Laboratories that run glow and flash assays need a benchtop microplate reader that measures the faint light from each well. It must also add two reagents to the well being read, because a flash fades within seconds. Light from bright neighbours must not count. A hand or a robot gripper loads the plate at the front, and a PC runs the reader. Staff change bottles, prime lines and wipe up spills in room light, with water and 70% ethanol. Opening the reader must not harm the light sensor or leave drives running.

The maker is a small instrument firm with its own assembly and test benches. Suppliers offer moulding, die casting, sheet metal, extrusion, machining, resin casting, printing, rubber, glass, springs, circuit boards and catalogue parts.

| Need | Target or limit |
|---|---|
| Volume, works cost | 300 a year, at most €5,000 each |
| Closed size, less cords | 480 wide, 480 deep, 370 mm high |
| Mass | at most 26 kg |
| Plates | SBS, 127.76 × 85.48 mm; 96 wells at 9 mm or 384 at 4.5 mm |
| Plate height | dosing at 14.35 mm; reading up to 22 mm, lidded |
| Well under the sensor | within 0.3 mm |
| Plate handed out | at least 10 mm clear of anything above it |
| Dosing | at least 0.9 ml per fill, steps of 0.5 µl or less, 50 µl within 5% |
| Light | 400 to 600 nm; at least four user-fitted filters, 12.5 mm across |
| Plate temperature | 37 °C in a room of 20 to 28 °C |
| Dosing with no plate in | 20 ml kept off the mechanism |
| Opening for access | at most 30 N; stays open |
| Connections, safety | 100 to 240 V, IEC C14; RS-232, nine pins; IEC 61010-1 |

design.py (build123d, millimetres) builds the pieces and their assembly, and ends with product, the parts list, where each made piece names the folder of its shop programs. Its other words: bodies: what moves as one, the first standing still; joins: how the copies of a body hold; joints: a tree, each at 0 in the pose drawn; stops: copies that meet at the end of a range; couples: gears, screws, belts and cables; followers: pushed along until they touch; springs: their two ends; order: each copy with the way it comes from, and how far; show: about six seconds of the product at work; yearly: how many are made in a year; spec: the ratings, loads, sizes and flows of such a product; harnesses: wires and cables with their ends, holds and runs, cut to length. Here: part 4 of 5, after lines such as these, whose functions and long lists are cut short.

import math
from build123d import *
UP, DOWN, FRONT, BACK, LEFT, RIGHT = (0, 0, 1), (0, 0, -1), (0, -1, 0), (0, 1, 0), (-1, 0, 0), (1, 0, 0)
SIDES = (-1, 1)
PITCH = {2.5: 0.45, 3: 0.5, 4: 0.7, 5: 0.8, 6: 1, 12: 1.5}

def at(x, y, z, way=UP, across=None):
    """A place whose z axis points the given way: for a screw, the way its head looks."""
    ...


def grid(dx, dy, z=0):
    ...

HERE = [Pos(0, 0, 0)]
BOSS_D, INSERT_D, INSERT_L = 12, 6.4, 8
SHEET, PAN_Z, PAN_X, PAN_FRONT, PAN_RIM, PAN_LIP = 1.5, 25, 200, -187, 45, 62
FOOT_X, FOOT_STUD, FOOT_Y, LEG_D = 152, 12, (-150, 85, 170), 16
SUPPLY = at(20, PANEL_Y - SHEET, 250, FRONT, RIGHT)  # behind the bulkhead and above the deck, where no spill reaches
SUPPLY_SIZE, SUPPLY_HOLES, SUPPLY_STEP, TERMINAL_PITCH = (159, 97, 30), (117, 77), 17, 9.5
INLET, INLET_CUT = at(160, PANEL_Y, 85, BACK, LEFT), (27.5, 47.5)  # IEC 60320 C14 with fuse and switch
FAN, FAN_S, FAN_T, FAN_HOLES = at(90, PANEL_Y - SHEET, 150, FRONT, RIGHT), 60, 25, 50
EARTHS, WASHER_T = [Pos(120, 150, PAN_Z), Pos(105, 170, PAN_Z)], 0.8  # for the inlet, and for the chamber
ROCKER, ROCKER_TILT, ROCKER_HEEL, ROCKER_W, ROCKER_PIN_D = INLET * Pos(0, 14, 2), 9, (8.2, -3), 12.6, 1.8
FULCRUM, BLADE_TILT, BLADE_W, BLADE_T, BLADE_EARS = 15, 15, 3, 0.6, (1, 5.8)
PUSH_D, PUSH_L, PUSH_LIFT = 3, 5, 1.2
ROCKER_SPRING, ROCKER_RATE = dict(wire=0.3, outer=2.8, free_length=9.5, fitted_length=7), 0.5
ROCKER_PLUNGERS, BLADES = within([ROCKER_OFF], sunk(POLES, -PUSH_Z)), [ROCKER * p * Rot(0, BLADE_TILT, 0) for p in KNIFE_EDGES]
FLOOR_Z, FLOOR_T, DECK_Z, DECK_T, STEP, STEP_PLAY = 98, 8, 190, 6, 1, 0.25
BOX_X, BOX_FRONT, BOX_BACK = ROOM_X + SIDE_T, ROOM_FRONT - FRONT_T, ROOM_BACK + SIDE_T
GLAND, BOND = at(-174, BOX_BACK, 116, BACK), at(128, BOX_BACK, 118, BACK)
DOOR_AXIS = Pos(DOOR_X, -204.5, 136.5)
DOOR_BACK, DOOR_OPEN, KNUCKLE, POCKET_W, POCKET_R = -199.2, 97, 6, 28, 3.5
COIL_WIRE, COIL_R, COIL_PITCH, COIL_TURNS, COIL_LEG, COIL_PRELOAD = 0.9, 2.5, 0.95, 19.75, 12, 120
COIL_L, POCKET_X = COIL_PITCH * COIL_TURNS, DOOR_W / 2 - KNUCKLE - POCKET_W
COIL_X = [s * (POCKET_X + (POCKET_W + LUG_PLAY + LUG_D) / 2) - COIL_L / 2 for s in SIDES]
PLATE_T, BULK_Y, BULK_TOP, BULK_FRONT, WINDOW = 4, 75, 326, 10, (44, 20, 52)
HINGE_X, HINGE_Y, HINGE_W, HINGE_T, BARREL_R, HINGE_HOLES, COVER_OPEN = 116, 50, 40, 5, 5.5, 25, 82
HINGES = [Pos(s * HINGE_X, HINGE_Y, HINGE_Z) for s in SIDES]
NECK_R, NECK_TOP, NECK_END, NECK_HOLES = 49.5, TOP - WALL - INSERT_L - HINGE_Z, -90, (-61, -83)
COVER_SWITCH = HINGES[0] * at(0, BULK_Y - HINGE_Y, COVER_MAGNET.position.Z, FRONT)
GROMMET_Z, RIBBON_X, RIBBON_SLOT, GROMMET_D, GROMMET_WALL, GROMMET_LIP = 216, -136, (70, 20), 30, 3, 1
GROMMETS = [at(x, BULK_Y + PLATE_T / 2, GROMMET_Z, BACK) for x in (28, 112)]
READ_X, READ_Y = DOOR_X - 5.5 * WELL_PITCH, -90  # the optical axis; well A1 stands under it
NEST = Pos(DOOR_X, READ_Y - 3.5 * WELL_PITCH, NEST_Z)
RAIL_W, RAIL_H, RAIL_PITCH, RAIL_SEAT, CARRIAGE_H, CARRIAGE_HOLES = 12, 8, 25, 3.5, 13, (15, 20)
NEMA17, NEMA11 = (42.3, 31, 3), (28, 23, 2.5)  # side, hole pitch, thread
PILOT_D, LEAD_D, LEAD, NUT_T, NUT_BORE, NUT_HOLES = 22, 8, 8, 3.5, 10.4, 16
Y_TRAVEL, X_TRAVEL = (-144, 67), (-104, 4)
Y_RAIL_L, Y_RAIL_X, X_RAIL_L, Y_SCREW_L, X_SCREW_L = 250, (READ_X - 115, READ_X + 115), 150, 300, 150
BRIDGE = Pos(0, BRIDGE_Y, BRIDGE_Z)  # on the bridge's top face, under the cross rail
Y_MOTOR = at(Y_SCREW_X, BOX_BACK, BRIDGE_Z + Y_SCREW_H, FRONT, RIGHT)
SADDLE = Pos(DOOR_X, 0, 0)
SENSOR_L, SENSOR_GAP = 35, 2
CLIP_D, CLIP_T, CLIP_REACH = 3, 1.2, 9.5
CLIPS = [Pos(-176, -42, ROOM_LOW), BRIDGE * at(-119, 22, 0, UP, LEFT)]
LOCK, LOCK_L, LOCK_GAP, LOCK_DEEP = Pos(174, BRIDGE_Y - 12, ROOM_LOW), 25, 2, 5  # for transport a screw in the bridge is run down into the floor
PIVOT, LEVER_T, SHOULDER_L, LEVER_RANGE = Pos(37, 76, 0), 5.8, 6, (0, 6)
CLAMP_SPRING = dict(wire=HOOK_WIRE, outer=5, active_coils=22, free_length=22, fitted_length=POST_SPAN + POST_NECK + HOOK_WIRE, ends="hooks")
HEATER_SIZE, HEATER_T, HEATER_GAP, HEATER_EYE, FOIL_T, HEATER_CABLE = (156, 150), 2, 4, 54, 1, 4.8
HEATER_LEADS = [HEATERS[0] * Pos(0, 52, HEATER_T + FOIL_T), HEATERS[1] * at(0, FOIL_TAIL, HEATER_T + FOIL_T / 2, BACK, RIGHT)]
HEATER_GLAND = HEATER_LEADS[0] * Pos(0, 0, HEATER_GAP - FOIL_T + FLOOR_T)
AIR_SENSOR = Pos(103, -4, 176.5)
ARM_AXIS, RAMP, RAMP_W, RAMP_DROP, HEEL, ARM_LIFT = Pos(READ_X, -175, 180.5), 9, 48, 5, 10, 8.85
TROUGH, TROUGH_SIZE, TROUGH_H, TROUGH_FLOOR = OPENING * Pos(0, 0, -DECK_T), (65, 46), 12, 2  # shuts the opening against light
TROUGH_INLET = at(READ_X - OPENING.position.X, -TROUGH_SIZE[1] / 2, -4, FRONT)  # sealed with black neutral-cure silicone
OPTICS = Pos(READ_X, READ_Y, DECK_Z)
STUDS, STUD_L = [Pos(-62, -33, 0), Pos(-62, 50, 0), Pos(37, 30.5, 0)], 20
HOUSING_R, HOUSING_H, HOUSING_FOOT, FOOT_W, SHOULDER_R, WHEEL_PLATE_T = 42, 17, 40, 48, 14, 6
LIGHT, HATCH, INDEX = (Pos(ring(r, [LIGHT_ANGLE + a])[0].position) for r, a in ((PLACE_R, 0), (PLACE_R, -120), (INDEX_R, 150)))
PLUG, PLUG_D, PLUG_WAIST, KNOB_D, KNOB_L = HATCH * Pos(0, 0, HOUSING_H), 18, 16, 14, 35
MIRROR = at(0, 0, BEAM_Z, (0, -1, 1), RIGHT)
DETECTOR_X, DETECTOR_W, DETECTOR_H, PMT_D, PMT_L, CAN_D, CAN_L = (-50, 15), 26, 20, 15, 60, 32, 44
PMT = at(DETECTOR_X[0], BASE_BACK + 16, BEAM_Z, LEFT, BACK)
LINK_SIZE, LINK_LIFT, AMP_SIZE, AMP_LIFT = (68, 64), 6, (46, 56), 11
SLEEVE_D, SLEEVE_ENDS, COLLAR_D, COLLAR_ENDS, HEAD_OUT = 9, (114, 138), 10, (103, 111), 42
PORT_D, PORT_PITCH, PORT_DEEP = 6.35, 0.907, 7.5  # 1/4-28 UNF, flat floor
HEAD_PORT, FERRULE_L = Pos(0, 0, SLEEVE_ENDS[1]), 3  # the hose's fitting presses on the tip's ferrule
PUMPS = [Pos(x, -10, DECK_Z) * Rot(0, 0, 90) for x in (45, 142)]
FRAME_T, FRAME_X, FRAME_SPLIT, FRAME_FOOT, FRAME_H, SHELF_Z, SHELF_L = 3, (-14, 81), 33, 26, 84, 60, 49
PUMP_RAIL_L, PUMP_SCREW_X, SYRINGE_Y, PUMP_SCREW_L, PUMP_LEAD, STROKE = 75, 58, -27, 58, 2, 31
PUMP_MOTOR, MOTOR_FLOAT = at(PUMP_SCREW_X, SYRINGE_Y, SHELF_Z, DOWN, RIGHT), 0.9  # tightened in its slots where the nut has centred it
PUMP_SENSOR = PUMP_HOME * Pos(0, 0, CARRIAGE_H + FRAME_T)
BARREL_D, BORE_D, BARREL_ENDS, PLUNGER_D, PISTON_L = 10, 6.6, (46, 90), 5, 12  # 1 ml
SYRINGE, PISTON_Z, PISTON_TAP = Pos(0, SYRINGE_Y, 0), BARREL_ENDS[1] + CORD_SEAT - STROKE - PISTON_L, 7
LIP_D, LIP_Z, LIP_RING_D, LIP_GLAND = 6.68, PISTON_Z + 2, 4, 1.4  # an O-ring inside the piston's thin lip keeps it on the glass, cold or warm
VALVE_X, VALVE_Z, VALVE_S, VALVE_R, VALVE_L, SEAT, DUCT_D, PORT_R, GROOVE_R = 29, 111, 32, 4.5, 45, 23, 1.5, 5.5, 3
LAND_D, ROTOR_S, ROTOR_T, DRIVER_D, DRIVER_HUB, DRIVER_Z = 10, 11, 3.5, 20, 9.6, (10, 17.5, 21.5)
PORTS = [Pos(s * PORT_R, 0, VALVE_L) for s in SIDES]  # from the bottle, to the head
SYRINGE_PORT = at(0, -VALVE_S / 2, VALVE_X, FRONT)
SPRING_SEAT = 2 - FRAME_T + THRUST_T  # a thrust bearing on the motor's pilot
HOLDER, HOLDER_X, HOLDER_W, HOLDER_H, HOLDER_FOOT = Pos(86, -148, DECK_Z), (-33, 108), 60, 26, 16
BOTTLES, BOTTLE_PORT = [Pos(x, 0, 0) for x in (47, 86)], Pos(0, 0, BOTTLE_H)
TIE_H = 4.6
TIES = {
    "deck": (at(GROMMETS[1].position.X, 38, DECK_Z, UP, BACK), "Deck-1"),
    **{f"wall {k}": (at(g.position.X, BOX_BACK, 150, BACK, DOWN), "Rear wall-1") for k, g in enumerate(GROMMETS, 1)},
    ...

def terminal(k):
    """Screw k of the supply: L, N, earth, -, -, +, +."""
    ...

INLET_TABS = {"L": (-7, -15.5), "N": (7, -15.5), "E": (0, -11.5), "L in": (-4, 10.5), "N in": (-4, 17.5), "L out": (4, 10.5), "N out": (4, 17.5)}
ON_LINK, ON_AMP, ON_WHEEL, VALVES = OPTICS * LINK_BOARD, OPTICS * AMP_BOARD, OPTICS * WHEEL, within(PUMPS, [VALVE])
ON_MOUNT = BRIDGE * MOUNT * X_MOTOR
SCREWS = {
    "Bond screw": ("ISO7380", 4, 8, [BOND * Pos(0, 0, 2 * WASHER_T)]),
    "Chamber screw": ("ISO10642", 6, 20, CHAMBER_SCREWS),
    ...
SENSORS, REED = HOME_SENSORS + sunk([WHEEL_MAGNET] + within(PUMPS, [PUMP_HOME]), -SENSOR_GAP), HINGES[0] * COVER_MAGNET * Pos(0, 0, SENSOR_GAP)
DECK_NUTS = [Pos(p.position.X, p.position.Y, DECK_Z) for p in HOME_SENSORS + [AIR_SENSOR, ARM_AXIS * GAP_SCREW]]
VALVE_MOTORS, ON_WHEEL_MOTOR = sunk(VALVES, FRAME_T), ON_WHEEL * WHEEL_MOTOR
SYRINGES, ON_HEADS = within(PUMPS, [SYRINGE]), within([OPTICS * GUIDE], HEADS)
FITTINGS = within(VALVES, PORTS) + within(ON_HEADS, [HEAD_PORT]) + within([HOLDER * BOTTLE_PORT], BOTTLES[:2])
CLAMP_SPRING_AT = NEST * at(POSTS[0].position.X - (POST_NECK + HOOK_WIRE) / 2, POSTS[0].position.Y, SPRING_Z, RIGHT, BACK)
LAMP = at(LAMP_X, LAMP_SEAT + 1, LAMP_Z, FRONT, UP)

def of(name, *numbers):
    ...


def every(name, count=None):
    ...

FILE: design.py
def share(name, count, k):
    """The k-th set of so many copies."""
    return of(name, *range(1 + (k - 1) * count, 1 + k * count))


def xyz(place, *offset):
    return [round(v, 3) for v in (place * Pos(*offset or (0, 0, 0))).position]


def way(place, *direction):
    return [round(v, 4) for v in (place * Pos(*direction or UP)).position - place.position]


def thread(male, d, pitch, start, end):
    return {"male": male, "d": d, "pitch": pitch, "from": list(start), "to": list(end)}


def tapped(places, d, depth, pitch=None):
    return [thread(False, d, pitch or PITCH[d], xyz(p), xyz(p, 0, 0, -depth)) for p in places]


def bought(name, material, finish, grams, **more):
    return {"bought": name, "material": material, "finish": finish, "grams": grams, **more}


def stepper(name, nema, grams):
    return bought(name, "laminated steel", "black paint", grams, threads=tapped(grid(nema[1], nema[1]), nema[2], 4.5))


def lead_screw(name, length):
    return bought(name, "stainless steel 304", "stainless steel", length // 3, threads=[thread(True, LEAD_D, 2, (0, 0, 3), (0, 0, length - 7))])


def lead_nut(name, material, finish, grams):
    return bought(f"{name}, flange 22", material, finish, grams, threads=[thread(False, LEAD_D, 2, (0, 0, -10), (0, 0, 5))])


def probe(name):
    return bought(f"{name}, with leads", "stainless steel 303", "stainless steel", 5, threads=[thread(True, 5, 0.5, (0, 0, 0), (0, 0, SENSOR_L))])


def rail(length):
    return bought(f"miniature profile rail 12, {length} long", "bearing steel", "ground steel", round(0.65 * length))


TURQUOISE, GREY, BLACK = "#62c4d4 paint", "#dcdde6 paint", "black anodised aluminium"
ALLOY, BENDS, STEEL, STAINLESS, RESIN = "aluminium 6061-T6", "aluminium 5052-H32", "steel DC01", "stainless steel 304", "cast polyurethane"
MADE = {
    "Cover": (RESIN, TURQUOISE), "Fascia": (RESIN, TURQUOISE), "Door": (RESIN, TURQUOISE), "Rear housing": (STEEL, GREY),
    "Base pan": (STEEL, "zinc steel"), "Bulkhead": (BENDS, "black paint"), "Gooseneck": (BENDS, "aluminium"), "Leg": (ALLOY, "aluminium"),
    "Door lug": ("stainless steel 303", "stainless steel"), "Door spring": ("stainless spring steel 301", "stainless steel"), "Door seal": ("foam", "black foam"),
    "Chamber floor": (ALLOY, BLACK), "Deck": (ALLOY, BLACK), "Front wall": (ALLOY, BLACK), "Rear wall": (ALLOY, BLACK), "Side wall": (ALLOY, BLACK),
    "Heater plate": (BENDS, BLACK), "Bridge": (ALLOY, BLACK), "Nut block": (ALLOY, BLACK), "Motor mount": (ALLOY, BLACK), "Saddle": (ALLOY, BLACK),
    "Carrier": (ALLOY, BLACK), "Clamp lever": ("acetal (POM)", "black plastic"), "Clamp spring": (STAINLESS, "stainless steel"),
    "Port disc": (ALLOY, BLACK), "Aperture cup": ("acetal (POM)", "black plastic"), "Lens cell": (ALLOY, BLACK), "Optics base": (ALLOY, BLACK),
    "Finger nut": ("stainless steel 303", "stainless steel"), "Filter wheel": (ALLOY, BLACK), "Wheel housing": (ALLOY, BLACK),
    "Hatch plug": (ALLOY, BLACK), "Sensor bracket": (STEEL, "#c9b458 zinc steel"), "Detector block": (ALLOY, BLACK),
    "Mirror cap": (BENDS, BLACK), "Splash shield": (STEEL, "black paint"), "Amplifier board": ("FR4", "green"), "Main board": ("FR4", "green"),
    "Head sleeve": ("brass C360", "brass"), "Head collar": (ALLOY, "red anodised aluminium"), "Head tip": ("PEEK", "tan plastic"),
    "Pump frame": ("mild steel S235", "#1e1e20 zinc steel"), "Pump slide": (ALLOY, BLACK), "Plunger": ("stainless steel 316", "stainless steel"),
    "Piston": ("PTFE", "white plastic"), "Barrel": ("borosilicate glass 3.3", "clear glass"), "Barrel cap": ("PEEK", "tan plastic"),
    "Valve body": ("PVDF", "white plastic"), "Valve rotor": ("PTFE", "white plastic"), "Valve spring": (STAINLESS, "stainless steel"),
    "Bottle holder": (STAINLESS, "black paint"), "Aperture arm": (BENDS, BLACK), "Arm block": (ALLOY, BLACK), "Narrow cup": ("acetal (POM)", "black plastic"),
    "Lead trough": (ALLOY, "#b5a45c anodised aluminium"), "Bulkhead seal": ("foam", "black foam"), "Pump guard": (STAINLESS, "black paint"),
    "Valve housing": (ALLOY, "white paint"), "Valve driver": ("stainless steel 303", "stainless steel"), "Cup keeper": ("acetal (POM)", "white plastic"),
    "Wheel plate": (ALLOY, BLACK), "Mirror block": (ALLOY, BLACK), "Mirror neck": (ALLOY, BLACK), "Shield wing": (STEEL, "black paint"),
    "Link board": ("FR4", "green"), "Head guide": (ALLOY, BLACK), "Head stem": (STAINLESS, "stainless steel"),
}

ROW_MOTOR, COLUMN_MOTOR = "NEMA 17 stepper motor 0.55 N m with Tr8 x 8 screw, 300 long, and leads", "NEMA 17 stepper motor 0.26 N m with Tr8 x 8 screw, 150 long, and leads"
SYRINGE_MOTOR = f"NEMA 17 stepper motor 0.26 N m with Tr8 x 2 screw, {PUMP_SCREW_L} long, and leads"
SMALL_MOTOR, VALVE_MOTOR = (f"NEMA 11 stepper motor {torque} N m, shaft 5 with two flats, and leads" for torque in (0.06, 0.12))
HINGE_UNIT, FAN_UNIT = "friction torque hinge, 40 long, 1.2 N m, holes at 25 for M4", "axial fan 60 x 60 x 25, 24 V 2 W, 38 m3/h"
INLET_UNIT = ("IEC appliance inlet with switch and fuse, C14, 10 A, snap-in, 1.5 mm, fuse link T 3.15 A, "
              f"rocker 3 N, its springs {ROCKER_RATE} N/mm, free length {ROCKER_SPRING['free_length']}")
INSERT = bought("moulded-in brass insert M4 x 8, blind", "brass", "brass", 1.2, threads=tapped(HERE, 4, INSERT_L - 0.5))
SHOULDER_SCREW = bought("stainless shoulder screw 5 x 6, short thread M4 x 4 with locking patch", STAINLESS, "stainless steel", 2.7, threads=[thread(True, 4, 0.7, (0, 0, 0), (0, 0, -4))])
CABLE_GLAND = bought("cable gland M12 x 1.5 for cables 3 to 6.5", "PA6", "black plastic", 4, threads=[thread(True, 12, 1.5, (0, 0, 0), (0, 0, -8))])
pieces = {name: {"folder": name.lower().replace(" ", "_"), "material": m, "finish": f} for name, (m, f) in MADE.items()}
pieces |= {name: {"bought": f"{standard} M{d}x{length}"} for name, (standard, d, length, _) in SCREWS.items()}
pieces |= {name: {"bought": size} for name, size in {
    "Door pin": "ISO2338 3x40", "Door magnet": "MAGNET 5x3", "Strike": "ISO2338 5x8", "Stop pin": "ISO2338 5x24",
    "Supply washer": "ISO7089 M3", "Foot nut": "CLINCH M6", "Hood nut": "CLINCH M4",
    "Board standoff": "STANDOFF M3x16", "Earth stud": "STUD M4x12", "Earth nut": "ISO4032 M4", "Fan nut": "ISO4032 M4", "Sensor nut": "ISO4035 M5x0.5",
    "Magnet": "MAGNET 4x2", "Neck seal": "ORING 16x1", "Head ring": "ORING 3.5x1", "Barrel seal": "ORING 7x1",
    "Piston ring": "ORING 4x1", "Filter ring": "ORING 11x1", "Mirror ring": "ORING 13x1", "Tube seal": "ORING 15x1", "Fascia washer": "ISO7089 M4",
    "Optics stud": f"ISO4026 M4x{STUD_L}", "Optics washer": "ISO7089 M4", "Tube screw": "ISO4026 M3x8", "Shield nut": "ISO4032 M3",
    "Plunger screw": "ISO4026 M3x8", "Gap screw": "ISO4026 M3x16", "Gap nut": "ISO4032 M3", "Wheel set screw": "ISO4026 M3x5", "Status lamp": "LED 5"}.items()}
pieces["Status lamp"]["finish"] = "green"
pieces["Barrel seal"]["material"] = "EPDM"
pieces |= {
    "Fascia insert": INSERT, "Cover insert": INSERT, "Cable gland": CABLE_GLAND, "Heater gland": CABLE_GLAND,
    "Foot": bought("conical rubber foot 38 x 25, bonded to a steel plate with stud M6 x 12", "rubber", "black rubber", 48, threads=[thread(True, 6, 1, (0, 0, 0), (0, 0, -FOOT_STUD))]),
    "Grommet": bought("push-in rubber grommet for a 30 mm hole, 30 x 24, 4 mm panel", "rubber", "black rubber", 5),
    "Ribbon grommet": bought("oblong push-in rubber grommet for a 70 x 20 slot, 4 mm panel", "rubber", "black rubber", 9),
    "Cable clip": bought("nylon P-clip 3 mm, 10 wide, M4, black", "PA6", "black plastic", 0.5, flexible=True),
    "Tie mount": bought("self-adhesive base for cable ties, 19 x 19", "PA6", "black plastic", 0.8),
    "Power supply": bought("enclosed power supply 24 V 150 W, 6.5 A, 159 x 97 x 30", "aluminium", "aluminium", 480,
                           threads=[thread(False, 3, 0.5, xyz(p), xyz(p, 0, 0, 2)) for p in grid(*SUPPLY_HOLES)]),
    "Mains inlet": bought(INLET_UNIT, "PA6", "black plastic", 27), "Mains rocker": bought(INLET_UNIT, "PC", "red plastic", 1.5),
    "Rocker plunger": bought(INLET_UNIT, "PA6", "white plastic", 0.05), "Rocker spring": bought(INLET_UNIT, "spring steel", "steel", 0.05),
    "Contact blade": bought(INLET_UNIT, "brass", "silver", 0.2),
    "Serial socket": bought("D-sub 9 socket, right angle, for boards, with screw locks", "steel", "nickel", 9),
    "Fan frame": bought(FAN_UNIT, "PBT-GF30", "black plastic", 38), "Fan rotor": bought(FAN_UNIT, "PBT-GF30", "dark grey plastic", 26),
    "Fixed hinge leaf": bought(HINGE_UNIT, "zinc", "black paint", 38), "Moving hinge leaf": bought(HINGE_UNIT, "zinc", "black paint", 27),
    "Heater foil": bought("etched foil heater 24 V 30 W, 130 x 120, self-adhesive, with thermistor, 72 C thermal fuse and silicone leads", "silicone", "black rubber", 22),
    "Heater spacer": bought("nylon spacer for M3, 4 long", "PA6", "black plastic", 0.1),
    "Link spacer": bought(f"nylon spacer for M3, {LINK_LIFT} long", "PA6", "white plastic", 0.15),
    "Amplifier spacer": bought(f"nylon spacer for M3, {AMP_LIFT} long", "PA6", "white plastic", 0.25),
    "Stack header": bought("board-to-board pin strip, 2 rows of 10 at 2.54 mm", "PBT-GF30", "black plastic", 1),
    "Stack socket": bought("board-to-board socket strip, 2 rows of 10 at 2.54 mm, 8.5 high", "PBT-GF30", "black plastic", 1.8),
    "Long rail": rail(Y_RAIL_L), "Cross rail": rail(X_RAIL_L), "Pump rail": rail(PUMP_RAIL_L),
    "Carriage": bought("ball carriage for miniature profile rail 12, 2.84 kN", "bearing steel", "ground steel", 34, threads=tapped(grid(*CARRIAGE_HOLES, CARRIAGE_H), 3, 3.5)),
    "Lead nut": lead_nut(f"anti-backlash lead screw nut with sprung fingers, Tr8, lead {LEAD}", "acetal (POM)", "black plastic", 3),
    "Pump nut": lead_nut(f"flanged lead screw nut Tr8, lead {PUMP_LEAD}", "brass", "brass", 14),
    "Row motor": stepper(ROW_MOTOR, NEMA17, 364), "Row screw": lead_screw(ROW_MOTOR, Y_SCREW_L),
    "Column motor": stepper(COLUMN_MOTOR, NEMA17, 215), "Column screw": lead_screw(COLUMN_MOTOR, X_SCREW_L),
    "Pump motor": stepper(SYRINGE_MOTOR, NEMA17, 215), "Pump lead screw": lead_screw(SYRINGE_MOTOR, PUMP_SCREW_L),
    "Wheel motor": stepper(SMALL_MOTOR, NEMA11, 107), "Wheel shaft": bought(SMALL_MOTOR, "stainless steel 303", "ground steel", 4),
    "Valve motor": stepper(VALVE_MOTOR, NEMA11, 190), "Valve shaft": bought(VALVE_MOTOR, "stainless steel 303", "ground steel", 4),
    "Screw bush": bought("oiled bronze bush, bore 8, outside 12, 8 long", "sintered bronze", "bronze", 3.3),  # sold oversize, r6, for its H7 hole
    "Hall sensor": probe("Hall sensor M5 x 0.5 x 35, 5 V"), "Air sensor": probe("NTC thermistor probe 10k, M5 x 0.5 x 35"),
    "Cover switch": probe("reed switch M5 x 0.5 x 35, normally open, 0.5 A"),
    "Valve bearing": bought("stainless miniature thrust ball bearing SF8-16M, 8 x 16 x 5", "stainless steel 440C", "ground steel", 4),
    "Head ferrule": bought("flat-bottom ferrule with lock ring, for 1.6 mm tube in a 1/4-28 port", "PEEK", "tan plastic", 0.1),
    "Arm pin": bought("stainless half-length grooved pin DIN 1472, 2 x 10", "stainless steel 303", "stainless steel", 0.25),
    "Valve pin": bought("stainless grooved pin DIN 1473, 3 x 6, A4", "stainless steel 316", "stainless steel", 0.3),
    "Earth washer": bought("serrated lock washer DIN 6798 for M4", "spring steel", "zinc steel", 0.2),  # its teeth cut through paint and anodising
    "Clamp pivot": SHOULDER_SCREW, "Bulkhead shoulder screw": SHOULDER_SCREW,
    "Spring post": bought("grooved pin with neck DIN 1469, 3 x 12", "stainless steel 303", "stainless steel", 0.7),
    "Microplate": bought("white 96-well microplate, SBS", "PS", "white plastic", 55, prop=True),
    "Collecting lens": bought("biconvex glass lens, 12 across, f 20", "glass", "clear glass", 0.7),
    "Relay lens": bought("plano-convex glass lens, 12 across, f 30", "glass", "clear glass", 0.6),
    "Mirror": bought("flat first-surface mirror, 15 across, 3 thick, aluminised", "glass", "chrome", 1.3),
    "Photomultiplier": bought("side-window photomultiplier 13 mm, 270 to 670 nm, with magnetic shield and potted voltage socket, 5 V 0.3 W", "aluminium", "#77787c paint", 75),
    "Hatch knob": bought(f"stainless thumb screw M4 x {KNOB_L} with white plastic head {KNOB_D}", STAINLESS, "white plastic", 5, threads=[thread(True, 4, 0.7, (0, 0, 0), (0, 0, -KNOB_L))]),
    "Hose fitting": bought("flangeless fitting 1/4-28 for 3.2 mm tube, with ferrule", "PEEK", "tan plastic", 1.3, threads=[thread(True, PORT_D, PORT_PITCH, (0, 0, 3), (0, 0, 2 - PORT_DEEP))]),
    "Reagent bottle": bought("reagent bottle 30 ml, vented cap with 1/4-28 port and dip tube", "PP", "white plastic", 12,
                             threads=tapped([BOTTLE_PORT], PORT_D, PORT_DEEP - 1.5, PORT_PITCH)),
    "Waste vessel": bought("wide-mouth jar 80 ml, 50 x 50", "PP", "white plastic", 12),
}
CAP_TIP = VALVE_Z - VALVE_S / 2 + PORT_DEEP
for name, threads in {
    "Wheel plate": tapped([INDEX], 5, WHEEL_PLATE_T, 0.5),
    "Deck": tapped(DECK_NUTS[:3], 5, DECK_T, 0.5), "Pump frame": tapped([PUMP_SENSOR], 5, FRAME_T, 0.5), "Bulkhead": tapped([COVER_SWITCH], 5, PLATE_T, 0.5),
    "Plunger": [thread(True, 3, PITCH[3], (0, 0, LIP_Z + 1), (0, 0, LIP_Z + PISTON_TAP - 0.5))], "Piston": tapped([at(0, 0, LIP_Z, DOWN)], 3, PISTON_TAP),
    "Head sleeve": tapped([HEAD_PORT], PORT_D, PORT_DEEP - 1.5, PORT_PITCH),
    "Barrel cap": [thread(True, PORT_D, PORT_PITCH, (0, 0, BARREL_ENDS[1] + 5), (0, 0, CAP_TIP - 1.5))],
    "Valve body": tapped(PORTS + [SYRINGE_PORT], PORT_D, PORT_DEEP - 1.5, PORT_PITCH),
}.items():
    pieces[name]["threads"] = threads

BOTH = (1, 2)
bodies = {
    "frame": ["Base pan-1"],
    "cover": ["Cover-1", *every("Cover insert", 8), *every("Cover screw"), *of("Gooseneck", 1, 2), *every("Gooseneck screw"), *of("Moving hinge leaf", 1, 2), "Magnet-6"],
    "door": ["Door-1", *of("Door pin", 1, 2), *of("Door magnet", 1, 2)],
    "row screw": ["Row screw-1"], "column screw": ["Column screw-1"],
    "bridge": ["Bridge-1", *of("Carriage", 1, 2), *every("Bridge screw"), "Cross rail-1", *every("Cross rail screw"), "Nut block-1", "Motor mount-1", *every("Block screw"),
               "Column motor-1", *share("Stage motor screw", 4, 2), "Lead nut-1", *share("Nut screw", 2, 1), "Stop pin-1", "Magnet-2", "Cable clip-2", "Clip screw-2"],
    "carrier": ["Carrier-1", "Saddle-1", "Carriage-3", *every("Carrier screw"), "Lead nut-2", *share("Nut screw", 2, 2), "Magnet-1", "Clamp pivot-1", "Spring post-1", "Clamp spring-1", "Microplate-1"],
    "clamp": ["Clamp lever-1", "Spring post-2"],
    "wheel": ["Filter wheel-1", "Wheel shaft-1", "Wheel set screw-1", "Magnet-3", *every("Filter ring", 5)],
    "aperture": ["Aperture arm-1", "Aperture cup-1"], "transport lock": ["Transport screw-1"],
    "fan": ["Fan rotor-1"], "rocker": ["Mains rocker-1", *of("Rocker spring", 1, 2)],
}
joins = [[c, "Base pan-1", "press"] for c in of("Foot nut", 1, 2) + every("Hood nut", 6) + every("Board standoff", 6) + of("Earth stud", 1, 2)]
joins += [[c, "Cover-1", "overmould"] for c in every("Cover insert", 8)] + [[c, "Fascia-1", "overmould"] for c in every("Fascia insert", 7)]
joins += [[c, "Bulkhead-1", "snap"] for c in every("Grommet", 2) + ["Ribbon grommet-1"]] + [[c, "Front wall-1", "glue"] for c in of("Strike", 1, 2)]
joins += [[c, "Door-1", "glue"] for c in of("Door pin", 1, 2) + of("Door magnet", 1, 2)]
joins += [["Mains inlet-1", "Base pan-1", "snap"], ["Status lamp-1", "Fascia-1", "glue"], ["Serial socket-1", "Main board-1", "solder"],
          ["Door seal-1", "Front wall-1", "glue"], ["Screw bush-1", "Front wall-1", "press"],
          ["Stop pin-1", "Bridge-1", "glue"], ["Spring post-1", "Carrier-1", "press"], ["Spring post-2", "Clamp lever-1", "press"],
          ["Microplate-1", "Carrier-1", "rests"], ["Magnet-1", "Saddle-1", "glue"], ["Magnet-2", "Nut block-1", "glue"], ["Magnet-3", "Filter wheel-1", "glue"],
          ["Magnet-6", "Gooseneck-1", "glue"], ["Bulkhead seal-1", "Deck-1", "glue"], ["Aperture cup-1", "Aperture arm-1", "rests"],
          ["Narrow cup-1", "Deck-1", "rests"], ["Waste vessel-1", "Deck-1", "rests"]]
# Lenses are set in optical epoxy; the neck, the studs and the heads' stems and collars in retaining compound
joins += [["Collecting lens-1", "Lens cell-1", "glue"], ["Relay lens-1", "Mirror neck-1", "glue"], ["Mirror neck-1", "Mirror block-1", "glue"]]
joins += [["Stack header-1", "Link board-1", "solder"], ["Stack socket-1", "Amplifier board-1", "solder"]]
MOUNTS = {name: f"Tie mount-{k}" for k, name in enumerate(TIES, 1)}
joins += [[MOUNTS[name], piece, "glue"] for name, (_, piece) in TIES.items()]


def joint(name, kind, on, place, axis, span=None, **more):
    return {"name": name, "type": kind, "on": on, "moves": name, "at": xyz(place), "axis": list(axis), **({"range": list(span)} if span else {}), **more}


def turns(travel, lead):
    return sorted(-360 * mm / lead for mm in travel)


EJECTED, OPENED = {"row screw": turns(Y_TRAVEL, LEAD)[1]}, {"cover": COVER_OPEN}
LOCKED = round(360 * (LOCK_GAP + LOCK_DEEP) / PITCH[4])
joints = [
    joint("cover", "hinge", "frame", HINGES[0], LEFT, (0, COVER_OPEN), holds_by=["Fixed hinge leaf-1", "Moving hinge leaf-1"]),
    joint("door", "hinge", "frame", DOOR_AXIS, RIGHT, (0, DOOR_OPEN)),
    joint("row screw", "hinge", "frame", Y_MOTOR, BACK, turns(Y_TRAVEL, LEAD)),
    joint("bridge", "slide", "frame", BRIDGE, BACK, Y_TRAVEL),
    joint("column screw", "hinge", "bridge", ON_MOUNT, RIGHT, turns(X_TRAVEL, LEAD)),
    joint("carrier", "slide", "bridge", BRIDGE * SADDLE, RIGHT, X_TRAVEL),
    joint("clamp", "hinge", "carrier", NEST * PIVOT, UP, LEVER_RANGE),  # with no plate it goes on 2 degrees, to the rim
    joint("wheel", "hinge", "frame", ON_WHEEL, FRONT), joint("fan", "hinge", "frame", FAN, FRONT),
    joint("rocker", "hinge", "frame", ROCKER, way(INLET, 0, 1, 0), (0, 2 * ROCKER_TILT), holds_by=["Rocker plunger-1", "Contact blade-1"]),
    joint("aperture", "hinge", "frame", ARM_AXIS, RIGHT, (0, ARM_LIFT), holds_by="load"),
    joint("transport lock", "screw", "bridge", LOCK, DOWN, (0, LOCKED), pitch=PITCH[4]),
]
stops = [{"joint": j, "at": value, "between": pair} for j, value, *pair in [
    ("cover", 0, "Cover-1", "Fascia-1"), ("cover", COVER_OPEN, "Gooseneck-1", "Bulkhead-1"),
    ("door", 0, "Door magnet-1", "Strike-1"), ("door", DOOR_OPEN, "Door-1", "Fascia-1"),
    ("bridge", Y_TRAVEL[0], "Bridge-1", "Front wall-1"), ("bridge", Y_TRAVEL[1], "Bridge-1", "Rear wall-1"),
    ("carrier", X_TRAVEL[0], "Saddle-1", "Motor mount-1"), ("carrier", X_TRAVEL[1], "Saddle-1", "Stop pin-1"),
    ("clamp", LEVER_RANGE[0], "Clamp lever-1", "Microplate-1"), ("clamp", LEVER_RANGE[1], "Clamp lever-1", "Carrier-1"),
    ("aperture", 0, "Aperture arm-1", "Gap screw-1"), ("aperture", ARM_LIFT, "Aperture arm-1", "Heater plate-2"),
    ("rocker", 0, "Mains rocker-1", "Mains inlet-1"), ("rocker", 2 * ROCKER_TILT, "Mains rocker-1", "Mains inlet-1"),
    ("transport lock", LOCKED, "Transport screw-1", "Chamber floor-1")]]
couples = [{"follows": "bridge", "drive": "row screw", "ratio": -LEAD / 360, "starts": 4, "between": ["Lead nut-1", "Row screw-1"]},
           {"follows": "carrier", "drive": "column screw", "ratio": -LEAD / 360, "starts": 4, "between": ["Lead nut-2", "Column screw-1"]}]
springs = [{"copy": "Clamp spring-1", "from": ["carrier", xyz(CLAMP_SPRING_AT)], "to": ["clamp", xyz(CLAMP_SPRING_AT, 0, 0, CLAMP_SPRING["fitted_length"])]}]
for k, pump, valve, head, bottle, x in zip(BOTH, PUMPS, VALVES, ON_HEADS, BOTTLES, COIL_X):
    bodies |= {f"pump screw {k}": of("Pump lead screw", k), f"valve {k}": [f"Valve {n}-{k}" for n in ("driver", "rotor", "shaft")],
               f"bottle {k}": [f"Reagent bottle-{k}", f"Hose fitting-{k + 6}"],
               f"piston {k}": [f"{n}-{k}" for n in ("Pump slide", "Plunger screw", "Plunger", "Piston", "Piston ring", "Pump nut")]
               + [f"Carriage-{k + 3}", f"Magnet-{k + 3}"] + share("Nut screw", 2, k + 2) + share("Slide screw", 4, k),
               f"head {k}": [f"Head {n}-{k}" for n in ("stem", "sleeve", "collar", "tip", "ferrule", "ring")] + of("Hose fitting", k + 4)}
    joins += [[f"{a}-{k}", f"{b}-{k}", how] for a, b, how in [
        ("Heater foil", "Heater plate", "glue"), ("Head collar", "Head stem", "glue"), ("Head sleeve", "Head stem", "glue"), ("Head ferrule", "Head tip", "crimp"),
        ("Barrel", "Barrel cap", "glue"), ("Valve pin", "Valve housing", "press")]]
    joins += [[f"Magnet-{k + 3}", f"Pump slide-{k}", "glue"], [f"Arm pin-{k}", "Arm block-1", "press"]]
    joints += [joint(f"pump screw {k}", "hinge", "frame", pump * PUMP_MOTOR, UP, turns((0, STROKE), PUMP_LEAD)),
               joint(f"piston {k}", "slide", "frame", pump * SYRINGE, UP, (0, STROKE), holds_by=[f"Piston-{k}", f"Barrel-{k}"]),
               joint(f"valve {k}", "hinge", "frame", valve, FRONT, (0, 180)),
               joint(f"head {k}", "slide", "frame", head, way(head), (0, HEAD_OUT), loose=True, after=OPENED, holds_by=[f"Head ring-{k}", "Head guide-1"]),
               joint(f"bottle {k}", "slide", "frame", HOLDER * bottle, UP, (0, HOLDER_H + 4), loose=True, after=OPENED)]
    stops += [{"joint": f"piston {k}", "at": 0, "between": [f"Pump slide-{k}", "Deck-1"]}, {"joint": f"piston {k}", "at": STROKE, "between": [f"Piston-{k}", f"Barrel cap-{k}"]}]
    stops += [{"joint": f"valve {k}", "at": a, "between": [f"Valve driver-{k}", f"Valve pin-{k}"]} for a in (0, 180)]
    couples += [{"follows": f"piston {k}", "drive": f"pump screw {k}", "ratio": -PUMP_LEAD / 360, "between": [f"Pump nut-{k}", f"Pump lead screw-{k}"]}]
    springs += [{"copy": f"Valve spring-{k}", "from": ["frame", xyz(valve, 0, 0, SPRING_SEAT)], "to": [f"valve {k}", xyz(valve, 0, 0, DRIVER_Z[1])]},
                {"copy": f"Door spring-{k}", "from": ["frame", xyz(DOOR_AXIS, x, COIL_LEG, COIL_R)], "to": ["door", xyz(DOOR_AXIS, x + COIL_L, COIL_R, COIL_LEG)]}]
followers = [{"joint": "door", "between": ["Door-1", "Carrier-1"], "toward": -1}, {"joint": "clamp", "between": ["Clamp lever-1", "Front wall-1"], "toward": -1}]
for k, plunger, blade in zip(BOTH, ROCKER_PLUNGERS, BLADES):
    bodies |= {f"rocker plunger {k}": of("Rocker plunger", k), f"contact blade {k}": of("Contact blade", k)}
    joints += [joint(f"rocker plunger {k}", "slide", "rocker", plunger, way(plunger), (0, PUSH_LIFT)),
               joint(f"contact blade {k}", "hinge", "frame", blade, way(blade, *FRONT), (0, 2 * BLADE_TILT))]
    stops += [{"joint": f"contact blade {k}", "at": a, "between": [f"Contact blade-{k}", "Mains inlet-1"]} for a in (0, 2 * BLADE_TILT)]
    springs += [{"copy": f"Rocker spring-{k}", "from": [f"rocker plunger {k}", xyz(plunger, 0, 0, PUSH_L)],
                 "to": ["rocker", xyz(plunger, 0, 0, PUSH_L + ROCKER_SPRING["fitted_length"])]}]
    followers += [{"joint": f"rocker plunger {k}", "between": [f"Rocker plunger-{k}", f"Contact blade-{k}"], "toward": -1},
                  {"joint": f"contact blade {k}", "between": [f"Contact blade-{k}", f"Rocker plunger-{k}", "Mains rocker-1"], "toward": 1}]


# Order of assembly
def put(copies, direction=None, travel=45, **more):
    copies = [copies] if isinstance(copies, str) else copies
    return {"put": copies, **({"from": list(direction), "travel": travel} if direction else {}), **more}


def group(name, *steps):
    return {"group": name, "steps": list(steps)}


def mounts(*names):
    return [MOUNTS[name] for name in names]


def heater_steps(k, side):
    return [group(f"heater {k}", put(f"Heater plate-{k}"), put(f"Heater foil-{k}", [-v for v in side])),
            put(share("Heater spacer", 4, k), side), put(f"@heater {k}", side), put(share("Heater screw", 4, k), side)]


def pump_steps(k):
    return [
        group(f"slide {k}", put(f"Pump slide-{k}"), put(f"Pump nut-{k}", UP), put(share("Nut screw", 2, k + 2), UP), put(f"Magnet-{k + 3}", LEFT)),
        group(f"syringe {k}", put(f"Barrel cap-{k}"), put(f"Barrel seal-{k}", DOWN), put(f"Barrel-{k}", DOWN)),
        group(f"plunger {k}", put(f"Plunger-{k}"), put(f"Piston ring-{k}", UP), put(f"Piston-{k}", UP)),
        group(f"valve {k}", put(f"Valve housing-{k}"), put(f"Valve pin-{k}", UP)),
        group(f"pump {k}", put(f"Pump frame-{k}"), put([f"Pump motor-{k}", f"Pump lead screw-{k}"], UP, 100), put(share("Pump motor screw", 4, k), DOWN, 100),
              put(f"Pump rail-{k}", RIGHT, 60), put(share("Pump rail screw", 3, k), RIGHT, 60), put(f"Carriage-{k + 3}", DOWN),
              put([f"Valve motor-{k}", f"Valve shaft-{k}"], BACK), put(f"@valve {k}", FRONT),
              *[put(f"Valve {n}-{k}", FRONT) for n in ("bearing", "spring", "driver", "rotor", "body")], put(share("Valve screw", 4, k), FRONT),
              put(share("Hose fitting", 2, k), FRONT), put(f"@syringe {k}", DOWN, 100), put(f"@plunger {k}", DOWN, 70), put(f"@slide {k}", DOWN),
              put(share("Slide screw", 4, k), RIGHT), put(f"Plunger screw-{k}", RIGHT), put(mounts(f"pump {k}") + of("Hall sensor", k + 3), LEFT),
              put(f"Sensor nut-{k + 3}", LEFT)),
        put(f"Pump guard-{k}", UP), put(share("Guard screw", 2, k), UP), put(f"@pump {k}", UP, 140), put(share("Pump screw", 2, k), UP, 15)]


def head_steps(k):
    axis = way(ON_HEADS[k - 1])
    return [group(f"tip {k}", put(f"Head tip-{k}"), put(f"Head ferrule-{k}", axis)),
            group(f"head {k}", put(f"Head stem-{k}"), put(f"Head ring-{k}", [-v for v in axis]), *[put(f"Head {n}-{k}", axis) for n in ("collar", "sleeve")],
                  put(f"@tip {k}", axis, 120), put(f"Hose fitting-{k + 4}", axis)),
            put(f"@head {k}", axis)]


def neck_steps(k, *more):
    return [group(f"hinge {k}", put([f"Fixed hinge leaf-{k}", f"Moving hinge leaf-{k}"]), put(f"Gooseneck-{k}", FRONT),
                  put(share("Gooseneck screw", 2, k), BACK, 12), *more)]


order = [
    put("Base pan-1"), put(of("Foot nut", 1, 2) + of("Hood nut", 5, 6), UP), put(every("Hood nut", 4), FRONT), put(every("Board standoff", 6) + of("Earth stud", 1, 2), DOWN),
    put(every("Foot", 6), DOWN), put(every("Leg", 4), UP),
    put(["Fan frame-1", "Fan rotor-1"], FRONT), put(every("Fan screw"), BACK), put(every("Fan nut", 4), FRONT),
    group("controller", put("Main board-1"), put("Serial socket-1", UP)), put("@controller", path=[[0, 0, 1.8], [0, -12, 0], [0, 0, 60]]), put(every("Main board screw"), UP),
    put(["Power supply-1", *mounts("panel")], FRONT), put(every("Supply washer", 4), BACK), put(every("Supply screw"), BACK),
    put(of("Earth washer", 1, 2), UP), put(["Mains inlet-1", "Mains rocker-1"] + [f"{n}-{k}" for n in ("Rocker plunger", "Rocker spring", "Contact blade") for k in BOTH], BACK),
    put("Earth nut-1", UP),
    group("saddle", put("Saddle-1"), put("Lead nut-2", LEFT), put(share("Nut screw", 2, 2), LEFT), put("Magnet-1", UP)),
    group("nut block", put("Nut block-1"), put("Lead nut-1", FRONT), put(share("Nut screw", 2, 1), FRONT), put("Magnet-2", UP)),
    group("column drive", put("Motor mount-1"), put(["Column motor-1", "Column screw-1"], LEFT, 160), put(share("Stage motor screw", 4, 2), RIGHT), put("@saddle", RIGHT)),
    group("bridge", put("Bridge-1"), put("Cross rail-1", UP), put(every("Cross rail screw"), UP), put("Carriage-3", RIGHT, 60), put("Stop pin-1", UP),
          put("@column drive", UP, 60), put("@nut block", UP), put(every("Block screw"), DOWN), put("Cable clip-2", UP), put(["Clip screw-2", "Transport screw-1"], UP)),
    group("lever", put("Clamp lever-1"), put("Spring post-2", UP)),
    group("carrier", put("Carrier-1"), put("Spring post-1", UP), put("@lever", UP), put("Clamp pivot-1", UP), put("Clamp spring-1", UP)),
    group("door", put("Door-1"), put(of("Door magnet", 1, 2), BACK), put(of("Door spring", 1, 2) + of("Door lug", 1, 2), DOWN),
          put("Door pin-1", LEFT), put("Door pin-2", RIGHT)),
    group("front", put("Front wall-1"), put("Screw bush-1", BACK), put(["Door seal-1"] + of("Strike", 1, 2), FRONT), put("@door", FRONT), put(every("Lug screw"), BACK)),
    group("rear", put("Rear wall-1"), put(["Row motor-1", "Row screw-1"], BACK, 310), put(share("Stage motor screw", 4, 1), FRONT), put("Cable gland-1", BACK)),
    group("chamber", put("Chamber floor-1"), put(of("Long rail", 1, 2), UP), put(every("Long rail screw"), UP), put(of("Carriage", 1, 2), BACK, 120), *heater_steps(1, UP),
          put("Heater gland-1", DOWN), put(["Cable clip-1", *mounts("floor")], UP), put("Clip screw-1", UP),
          put("@bridge", UP), put(every("Bridge screw"), UP), put("@carrier", UP), put(every("Carrier screw"), UP),
          put(of("Side wall", 1, 2), UP, 90), put("@rear", BACK, 310), put("@front", FRONT), put(every("Floor screw"), DOWN),
          put(mounts("wall 1", "wall 2", "24 V", "switch", "row") + ["Earth washer-3"], BACK), put(mounts("under"), DOWN), put(mounts("side"), LEFT)),
    # The inserts of fascia and cover stand in the mould, and the resin is poured round them
    group("fascia", put("Fascia-1"), put(every("Fascia insert", 7), in_place="poured"), put("Status lamp-1", BACK), put(mounts("fascia 1", "fascia 2"), RIGHT)),
    put("@fascia", FRONT, 220), put(of("Fascia washer", 4, 5), BACK, 20), put(of("Chin screw", 1, 2), BACK, 20),
    put("Fascia washer-6", RIGHT), put("Chin screw-3", RIGHT), put("Fascia washer-7", LEFT), put("Chin screw-4", LEFT),
    put("@chamber", UP, 240), put(every("Chamber screw"), UP, 25), *[put(every(name, 3), path=[[0, 20, 0], [0, 0, 40]]) for name in ("Fascia washer", "Band screw")],
    put("Bond screw-1", BACK, 20), put("Earth nut-2", UP, 15),
    put("Microplate-1", UP),  # the user lays it on the ejected carrier and lifts it off there
    group("aperture", put("Arm block-1"), put("Aperture arm-1", DOWN), put("Arm pin-1", LEFT), put("Arm pin-2", RIGHT)),
    group("deck", put("Deck-1"), put("Cup keeper-1", UP), put(every("Keeper screw"), DOWN), *heater_steps(2, DOWN), put("Lead trough-1", DOWN), put(every("Trough screw"), DOWN),
          put("@aperture", DOWN), put(every("Arm screw") + ["Gap screw-1", "Blanking screw-1"], UP),
          put(of("Hall sensor", 1, 2) + ["Air sensor-1"], UP), put(every("Sensor nut", 3) + ["Gap nut-1"], UP),
          put(every("Optics stud", 3) + mounts("deck") + ["Bulkhead seal-1"], UP)),
    put("@deck", UP), put(every("Deck screw"), UP), put(["Aperture cup-1", "Port disc-1"], UP), put(every("Disc screw"), UP), put("Narrow cup-1", path=[[0, -34, 0], [0, 0, 45]]),
    *pump_steps(1), *pump_steps(2), put("Bottle holder-1", UP), put(every("Holder screw"), UP),
    group("wheel", put("Filter wheel-1"), put("Magnet-3", BACK), put(every("Filter ring", 5), FRONT)),
    group("detector", put("Wheel plate-1"), put("Detector block-1", BACK), put(every("Detector screw"), FRONT),
          put(["Wheel motor-1", "Wheel shaft-1"], BACK), put(every("Wheel motor screw"), FRONT), put("@wheel", FRONT), put("Wheel set screw-1", RIGHT),
          put("Wheel housing-1", FRONT), put(every("Housing screw"), FRONT),
          put("Sensor bracket-1", UP), put(every("Sensor bracket screw"), FRONT), put("Hall sensor-3", BACK), put("Sensor nut-6", BACK),
          put("Tube seal-1", LEFT), put("Photomultiplier-1", LEFT, 70), put("Tube screw-1", FRONT)),
    group("mirror", put("Mirror block-1"), *[put(c, way(MIRROR)) for c in ("Mirror-1", "Mirror ring-1", "Mirror cap-1", every("Mirror cap screw"))],
          put("Mirror neck-1", BACK), put(["Relay lens-1", "Neck seal-1"], BACK)),
    group("cell", put("Lens cell-1"), put("Collecting lens-1", UP)),
    group("shield", put("Splash shield-1"), put("Shield wing-1", RIGHT), put(every("Shield wing screw"), LEFT), put(every("Shield nut", 2), RIGHT)),
    group("link", put("Link board-1"), put("Stack header-1", UP)), group("amplifier", put("Amplifier board-1"), put("Stack socket-1", DOWN)),
    group("optics", put("Optics base-1"), put("@detector", UP), put(every("Housing foot screw"), DOWN), put("@mirror", FRONT, 90), put("@cell", DOWN), put(every("Cell screw"), DOWN),
          put("Head guide-1", UP), put(every("Guide screw"), DOWN), put("@shield", RIGHT), put(every("Shield screw"), FRONT, 90),
          put(every("Link spacer", 4), UP), put("@link", FRONT, 90), put(every("Amplifier spacer", 4), UP, 90),
          put("@amplifier", UP, 90), put(every("Amplifier screw"), UP, 90), put("Hatch plug-1", FRONT, 90), put("Hatch knob-1", UP)),
    put("@optics", path=[[0, 0, 60], [0, -50, 0], [0, 0, 80]]), put(every("Optics washer", 3), UP, 100), put(every("Finger nut", 3), UP, 100), *head_steps(1), *head_steps(2),
    put(of("Reagent bottle", 1, 2) + ["Waste vessel-1"], UP), put(of("Hose fitting", 7, 8), UP),
    *neck_steps(1, put("Magnet-6", BACK)), *neck_steps(2),
    group("bulkhead", put("Bulkhead-1"), put(every("Grommet", 2) + ["Ribbon grommet-1", "Cover switch-1", *mounts("bulkhead")], BACK), put("Sensor nut-7", FRONT),
          put("@hinge 1", FRONT, 70), put("@hinge 2", FRONT, 70), put(every("Hinge screw"), DOWN, 15)),
    put("@bulkhead", UP, 170), put(of("Bulkhead screw", 1, 2), LEFT), put(of("Bulkhead shoulder screw", 1, 2), RIGHT),
    group("cover", put("Cover-1"), put(every("Cover insert", 8), in_place="poured")), put("@cover", UP, 150),
    # The cover's screws are driven with the cover held open
    *[put(share("Cover screw", 2, 2 * k - 1 + row), path=[[0, 0, -14], [0, -40, 0], [-30 - (1 + s) * HINGE_X, 0, 0], [0, 0, -50], [0, 51.5 - HINGE_Y - y, 0], [-100, 0, 0]])
      for k, s in zip(BOTH, SIDES) for row, y in enumerate(NECK_HOLES)],
    put("Rear housing-1", BACK, 210), put(of("Earth washer", 4, 5, 6, 7), BACK), put(every("Hood screw", 4), BACK), put(of("Hood screw", 5, 6), DOWN, 12),
]


# Wiring and hoses
def socket(ref, board="Main board-1", **more):
    return {"board": board, "ref": ref, **more}


def end(copy, place, by="lead", row=RIGHT, **more):
    """Where wires leave a piece, along the place's z."""
    return {"on": copy, "by": by, "at": xyz(place), "out": way(place), "row": way(place, *row), **more}


def tie(name, bundle, aside=0):
    place = TIES[name][0]
    return {"tie": MOUNTS[name], "at": xyz(place, 0, aside, TIE_H + bundle / 2), "along": way(place, *RIGHT)}


def leads(nets, colours, start, finish, size, amps):
    return [[net, f"{start}.{k}", f"{finish}.{k}", f"{size} {colour}", amps] for k, (net, colour) in enumerate(zip(nets, colours), 1)]


def motor_leads(motor, start, finish):
    return leads([f"{motor}_{coil}" for coil in ("A1", "A2", "B1", "B2")], ("black", "green", "red", "blue"), start, finish, "AWG26", 1)


def sensor_leads(axis, start, finish):
    return leads(("+5V", f"HOME_{axis}", "GND"), ("brown", "black", "blue"), start, finish, "AWG26", 0.01)


def heater_cores(k):
    """Net, pin at the foil, pin of the five-way plug, colour, amps."""
    return [[f"FUSED{k}", "1", "1", "red", 1.3], [f"FOIL{k}", "2", "2", "orange", 1.3], [f"TEMP{k}", "3", "4", "yellow", 0.01], ["GND", "4", "5", "brown", 0.01]]


def harness(name, after, ends, runs, holds=None, **conductors):
    return {"name": name, "after": after, "ends": ends, "holds": holds or {}, "runs": runs, **conductors}


def sleeved(*via):
    return {"via": list(via), "cover": "braid"}


def tabs(*names):
    spots = [INLET * Pos(*INLET_TABS[name], -24) for name in names]
    middle = sum((spot.position for spot in spots), Vector()) / len(spots)
    return end("Mains inlet-1", at(*middle, FRONT, RIGHT), "spade 4.8", pins={name[0]: xyz(spot) for name, spot in zip(names, spots)})


def terminals(first, *names):
    spots = {name: xyz(SUPPLY * terminal(k)) for k, name in enumerate(names, first)}
    return end("Power supply-1", SUPPLY * terminal(first + (len(names) - 1) / 2) * at(0, 0, 0, RIGHT, BACK), "fork M3.5", pins=spots)


def through_bulkhead(k, aside=0):
    """Through grommet k, and over the deck's rear edge."""
    x, y, z = xyz(GROMMETS[k - 1])
    return [x + aside, y, z], [x + aside, BOX_BACK + 8, DECK_Z]


def pump_harness(k, **tails):
    pump = PUMPS[k - 1]
    ends = {"pump": end(f"Pump motor-{k}", pump * PUMP_MOTOR * at(12, -NEMA17[0] / 2, -30, FRONT, RIGHT)), "pump plug": socket(f"J{2 * k + 2}", keyed="label"),
            "valve": end(f"Valve motor-{k}", VALVE_MOTORS[k - 1] * at(-NEMA11[0] / 2, -4, -44, LEFT, BACK)), "valve plug": socket(f"J{2 * k + 1}", keyed="label"),
            "home": end(f"Hall sensor-{k + 3}", SENSOR_LEADS[k + 2]), "home plug": socket(f"J{k + 16}", keyed="label")}
    runs = [["pump", 25, "frame", 30, "fork"], ["valve", 50, "frame"], ["home", 60, xyz(pump, 40, 32, 50), "fork"],
            sleeved("fork", 125, *through_bulkhead(k, 4), "wall"), *[["wall", length, f"{name} plug"] for name, length in tails.items()]]
    holds = {"frame": tie(f"pump {k}", 4), "fork": {"at": xyz(pump, 66, 14, 46), "along": DOWN}, "wall": tie(f"wall {k}", 4.6, -2.4)}
    return harness(f"Pump {k}", WIRED, ends, runs, holds,
                   wires=motor_leads(f"P{k}", "pump", "pump plug") + motor_leads(f"V{k}", "valve", "valve plug") + sensor_leads(f"P{k}", "home", "home plug"))


def hose(name, colour, first, last, *via):
    ends = {side: end(f"Hose fitting-{k}", FITTINGS[k - 1] * Pos(0, 0, 13), "fitting") for side, k in (("valve", first), ("far", last))}
    return harness(name, "Hose fitting-8", ends, [["valve", *via, "far"]], cables=[{"kind": f"{colour} FEP hose 3.2x1.5", "d": 3.2, "from": "valve", "to": "far"}])


def cord(name, plug, cable, y, *via):
    """It leaves over the bench, to the right."""
    far = {"by": "open", "at": [560, y, cable["d"] / 2], "out": LEFT}
    return harness(name, "Hood screw-6", {"plug": plug, "far": far}, [["plug", *via, "far"]], cables=[cable | {"from": "plug", "to": "far"}])


WIRED, LINK, MAINS_WIRE = "Bulkhead shoulder screw-2", "Link board-1", "0.75 mm2"
SENSOR_LEADS = [sensor * Pos(0, 0, SENSOR_L) for sensor in SENSORS]
RIBBON_Y, RIBBON_Z = BOX_BACK + 0.7, GROMMET_Z - RIBBON_SLOT[1] / 2 + GROMMET_WALL + 0.7
harnesses = [
    harness("Mains", "Mains inlet-1",
            {"inlet": tabs("L", "N", "E"), "switch": tabs("L in", "N in"), "switched": tabs("L out", "N out"), "supply": terminals(0, "L", "N", "E"),
             "stud": end("Earth stud-1", EARTHS[0] * at(0, 0, SHEET + WASHER_T, RIGHT, UP), "ring M4")},
            [["inlet", 60, "fork"], ["switch", 40, "fork"], ["switched", 38, "fork"], ["stud", 105, "fork"], {"via": ["fork", 75, "panel", 80, "supply"], "cover": "sleeve"}],
            {"fork": {"at": [132, 165, 112], "along": UP}, "panel": tie("panel", 5.5)},
            wires=[[pole, f"inlet.{pole}", f"switch.{pole}", f"{MAINS_WIRE} {colour}", 1.8] for pole, colour in (("L", "brown"), ("N", "blue"))]
            + [[f"{pole} switched", f"switched.{pole}", f"supply.{pole}", f"{MAINS_WIRE} {colour}", 1.8] for pole, colour in (("L", "brown"), ("N", "blue"))]
            + [["PE", "stud.1", far, f"{MAINS_WIRE} green-yellow"] for far in ("inlet.E", "supply.E")]),

    harness("Chamber earth", "Chamber screw-4", {"stud": end("Earth stud-2", EARTHS[1] * at(0, 0, SHEET + WASHER_T, FRONT, UP), "ring M4"),
                                                 "wall": end("Rear wall-1", at(*xyz(BOND, 0, 0, WASHER_T), DOWN, BACK), "ring M4")},
            [["stud", 110, [108, 125, 50], "wall"]], wires=[["PE", "stud.1", "wall.1", f"{MAINS_WIRE} green-yellow"]]),
    harness("24 V", "Chamber screw-4", {"supply": terminals(4, "2", "1"), "plug": socket("J1")},
            [{"via": ["supply", 150, [100, 150, 240], "wall", 145, [32, 150, 110], "plug"], "cover": "twisted"}], {"wall": tie("24 V", 4)},
            wires=leads(("VIN", "GND"), ("red", "black"), "supply", "plug", "AWG18", 6.3)),
    harness("Fan", "Main board screw-6", {"fan": end("Fan frame-1", FAN * at(-12, -FAN_S / 2, 8, FRONT, RIGHT)), "plug": socket("J15")},
            [{"via": ["fan", 75, "plug"], "cover": "twisted"}], wires=leads(("FAN", "GND"), ("red", "black"), "fan", "plug", "AWG26", 0.1)),
    harness("Row motor", "Chamber screw-4", {"motor": end("Row motor-1", Y_MOTOR * at(-NEMA17[0] / 2, 0, -42, LEFT, UP)), "plug": socket("J7")},
            [sleeved("motor", 80, "wall", 110, [45, 145, 95], "plug")], {"wall": tie("row", 3)}, wires=motor_leads("Y", "motor", "plug")),
    harness("Column motor", "Chamber screw-4", {"motor": end("Column motor-1", ON_MOUNT * at(14, 0, -34, DOWN, RIGHT)), "plug": socket("J2", fitted_in_place=True)},
            [["motor", 50, [-113, 22, 140], "bridge", 206, [-119, -80, 126], [-147, -111, 117], [-176, -80, 110], "floor", 74, "tie", 86, "gland", 105, [-165, 158, 100], "plug"]],
            {name: {"by": by, "at": xyz(place), "along": along} for name, by, place, along in [
                ("bridge", "Cable clip-2", CLIPS[1] * Pos(0, 0, CLIP_T + CLIP_D / 2), FRONT), ("floor", "Cable clip-1", CLIPS[0] * Pos(0, 0, CLIP_T + CLIP_D / 2), BACK),
                ("gland", "Cable gland-1", GLAND * Pos(0, 0, 7), BACK)]} | {"tie": tie("floor", CLIP_D)},
            cables=[{"kind": "4x0.08 robot cable", "d": CLIP_D, "from": "motor", "to": "plug",
                     "cores": [[net, str(k), str(k), wire.split()[1], amps] for k, (net, _, _, wire, amps) in enumerate(motor_leads("X", "", ""), 1)]}]),
    harness("Lower heater", "Chamber screw-4", {"foil": end("Heater foil-1", HEATER_LEADS[0]), "plug": socket("J11", fitted_in_place=True)},
            [["foil", 18, "gland", 130, "floor", 150, [-8, 145, 90], "plug"]],
            {"gland": {"by": "Heater gland-1", "at": xyz(HEATER_GLAND, 0, 0, 7), "along": DOWN}, "floor": tie("under", HEATER_CABLE)},
            cables=[{"kind": "4x0.25 silicone cable", "d": HEATER_CABLE, "from": "foil", "to": "plug", "cores": heater_cores(1)}]),
    harness("Upper heater", WIRED, {"foil": end("Heater foil-2", HEATER_LEADS[1], after="Trough screw-2"), "plug": socket("J12", fitted_in_place=True)},
            [["foil", 38, "trough", 160, [READ_X + 2, 50, DECK_Z + 6], *through_bulkhead(1, -4), "wall", 110, "plug"]],
            {"trough": {"by": "glue", "on": "Lead trough-1", "at": xyz(TROUGH * TROUGH_INLET, 0, 0, -2), "along": BACK, "after": "Trough screw-2"}, "wall": tie("wall 1", 4, 2.4)},
            wires=[[net, f"foil.{a}", f"plug.{b}", f"AWG24 {colour} silicone", amps] for net, a, b, colour, amps in heater_cores(2)]),
    harness("Lamp", "Band screw-3", {"lamp": end("Status lamp-1", LAMP * at(0, 0, -4, DOWN, RIGHT), "solder", pitch=2.54, after="Status lamp-1"), "plug": socket("J16", keyed="label")},
            [{"via": ["lamp", 80, "front", 112, "middle", 110, "rear", 140, [-190, 140, 110], "plug"], "cover": "twisted"}],
            {"front": tie("fascia 1", 2) | {"after": MOUNTS["fascia 2"]}, "middle": tie("fascia 2", 2) | {"after": MOUNTS["fascia 2"]}, "rear": tie("side", 2)},
            wires=leads(("LAMP", "GND"), ("green", "black"), "lamp", "plug", "AWG26", 0.01)),
    harness("Tube supply", "Hatch knob-1", {"tube": end("Photomultiplier-1", OPTICS * PMT * Pos(0, 0, CAN_L)), "plug": socket("J2", LINK)},
            [{"via": ["tube", 110, [-88, -32, 218], [-68, -58, 236], "plug"], "cover": "sleeve"}],
            wires=leads(("TUBE_5V", "GND", "CONTROL"), ("red", "black", "white"), "tube", "plug", "AWG26", 0.06)),
    harness("Anode", "Hatch knob-1", {"tube": end("Photomultiplier-1", OPTICS * PMT * Pos(6, -6, CAN_L)), "plug": socket("J2", "Amplifier board-1", exit=LEFT)},
            [["tube", 135, [-92, -28, 228], [-62, -66, 240], "plug"]], cables=[{"kind": "coax RG178", "d": 1.8, "from": "tube", "to": "plug", "amps": 0.001}]),
    harness("Wheel motor", "Hatch knob-1", {"motor": end("Wheel motor-1", ON_WHEEL_MOTOR * at(-NEMA11[0] / 2, 0, -27, LEFT, BACK)), "plug": socket("J3", LINK)},
            [sleeved("motor", 120, [-45, -20, 238], [-58, -48, 232], "plug")], wires=motor_leads("W", "motor", "plug")),
    harness("Wheel sensor", "Hatch knob-1", {"sensor": end("Hall sensor-3", SENSOR_LEADS[2]), "plug": socket("J4", LINK)},
            [{"via": ["sensor", 195, [5, 12, 270], [-35, -22, 272], [-58, -62, 258], "plug"], "cover": "sleeve"}], wires=sensor_leads("W", "sensor", "plug")),
    pump_harness(1, pump=105, valve=105, home=120), pump_harness(2, pump=125, valve=135, home=130),
    harness("Deck", WIRED, {"column": end("Hall sensor-1", SENSOR_LEADS[0]), "column plug": socket("J13", keyed="label"),
                            "row": end("Hall sensor-2", SENSOR_LEADS[1]), "row plug": socket("J14", keyed="label"),
                            "air": end("Air sensor-1", AIR_SENSOR * Pos(0, 0, SENSOR_L)), "air plug": socket("J20", keyed="label")},
            [["column", 90, [88, 66, 208], [98, 30, 200], "deck"], ["row", 90, [142, 66, 208], [126, 32, 200], "deck"], ["air", 55, "deck"],
             sleeved("deck", 140, *through_bulkhead(2, -4), "wall"), ["wall", 115, "column plug"], ["wall", 115, "row plug"], ["wall", 120, "air plug"]],
            {"deck": tie("deck", 4), "wall": tie("wall 2", 4, 2.4)},
            wires=sensor_leads("X", "column", "column plug") + sensor_leads("Y", "row", "row plug")
            + leads(("TEMP3", "GND"), ("white", "white"), "air", "air plug", "AWG26", 0.01)),
    harness("Cover switch", WIRED, {"switch": end("Cover switch-1", REED * Pos(0, 0, SENSOR_L)), "plug": socket("J19", keyed="label")},
            [{"via": ["switch", 55, "bulkhead", 115, [-89, 112, 200], "wall", 105, "plug"], "cover": "twisted"}], {"bulkhead": tie("bulkhead", 2), "wall": tie("switch", 2)},
            wires=[["+5V", "switch.1", "plug.1", "AWG26 red", 0.01], ["TUBE_ON", "switch.2", "plug.4", "AWG26 orange", 0.01]]),
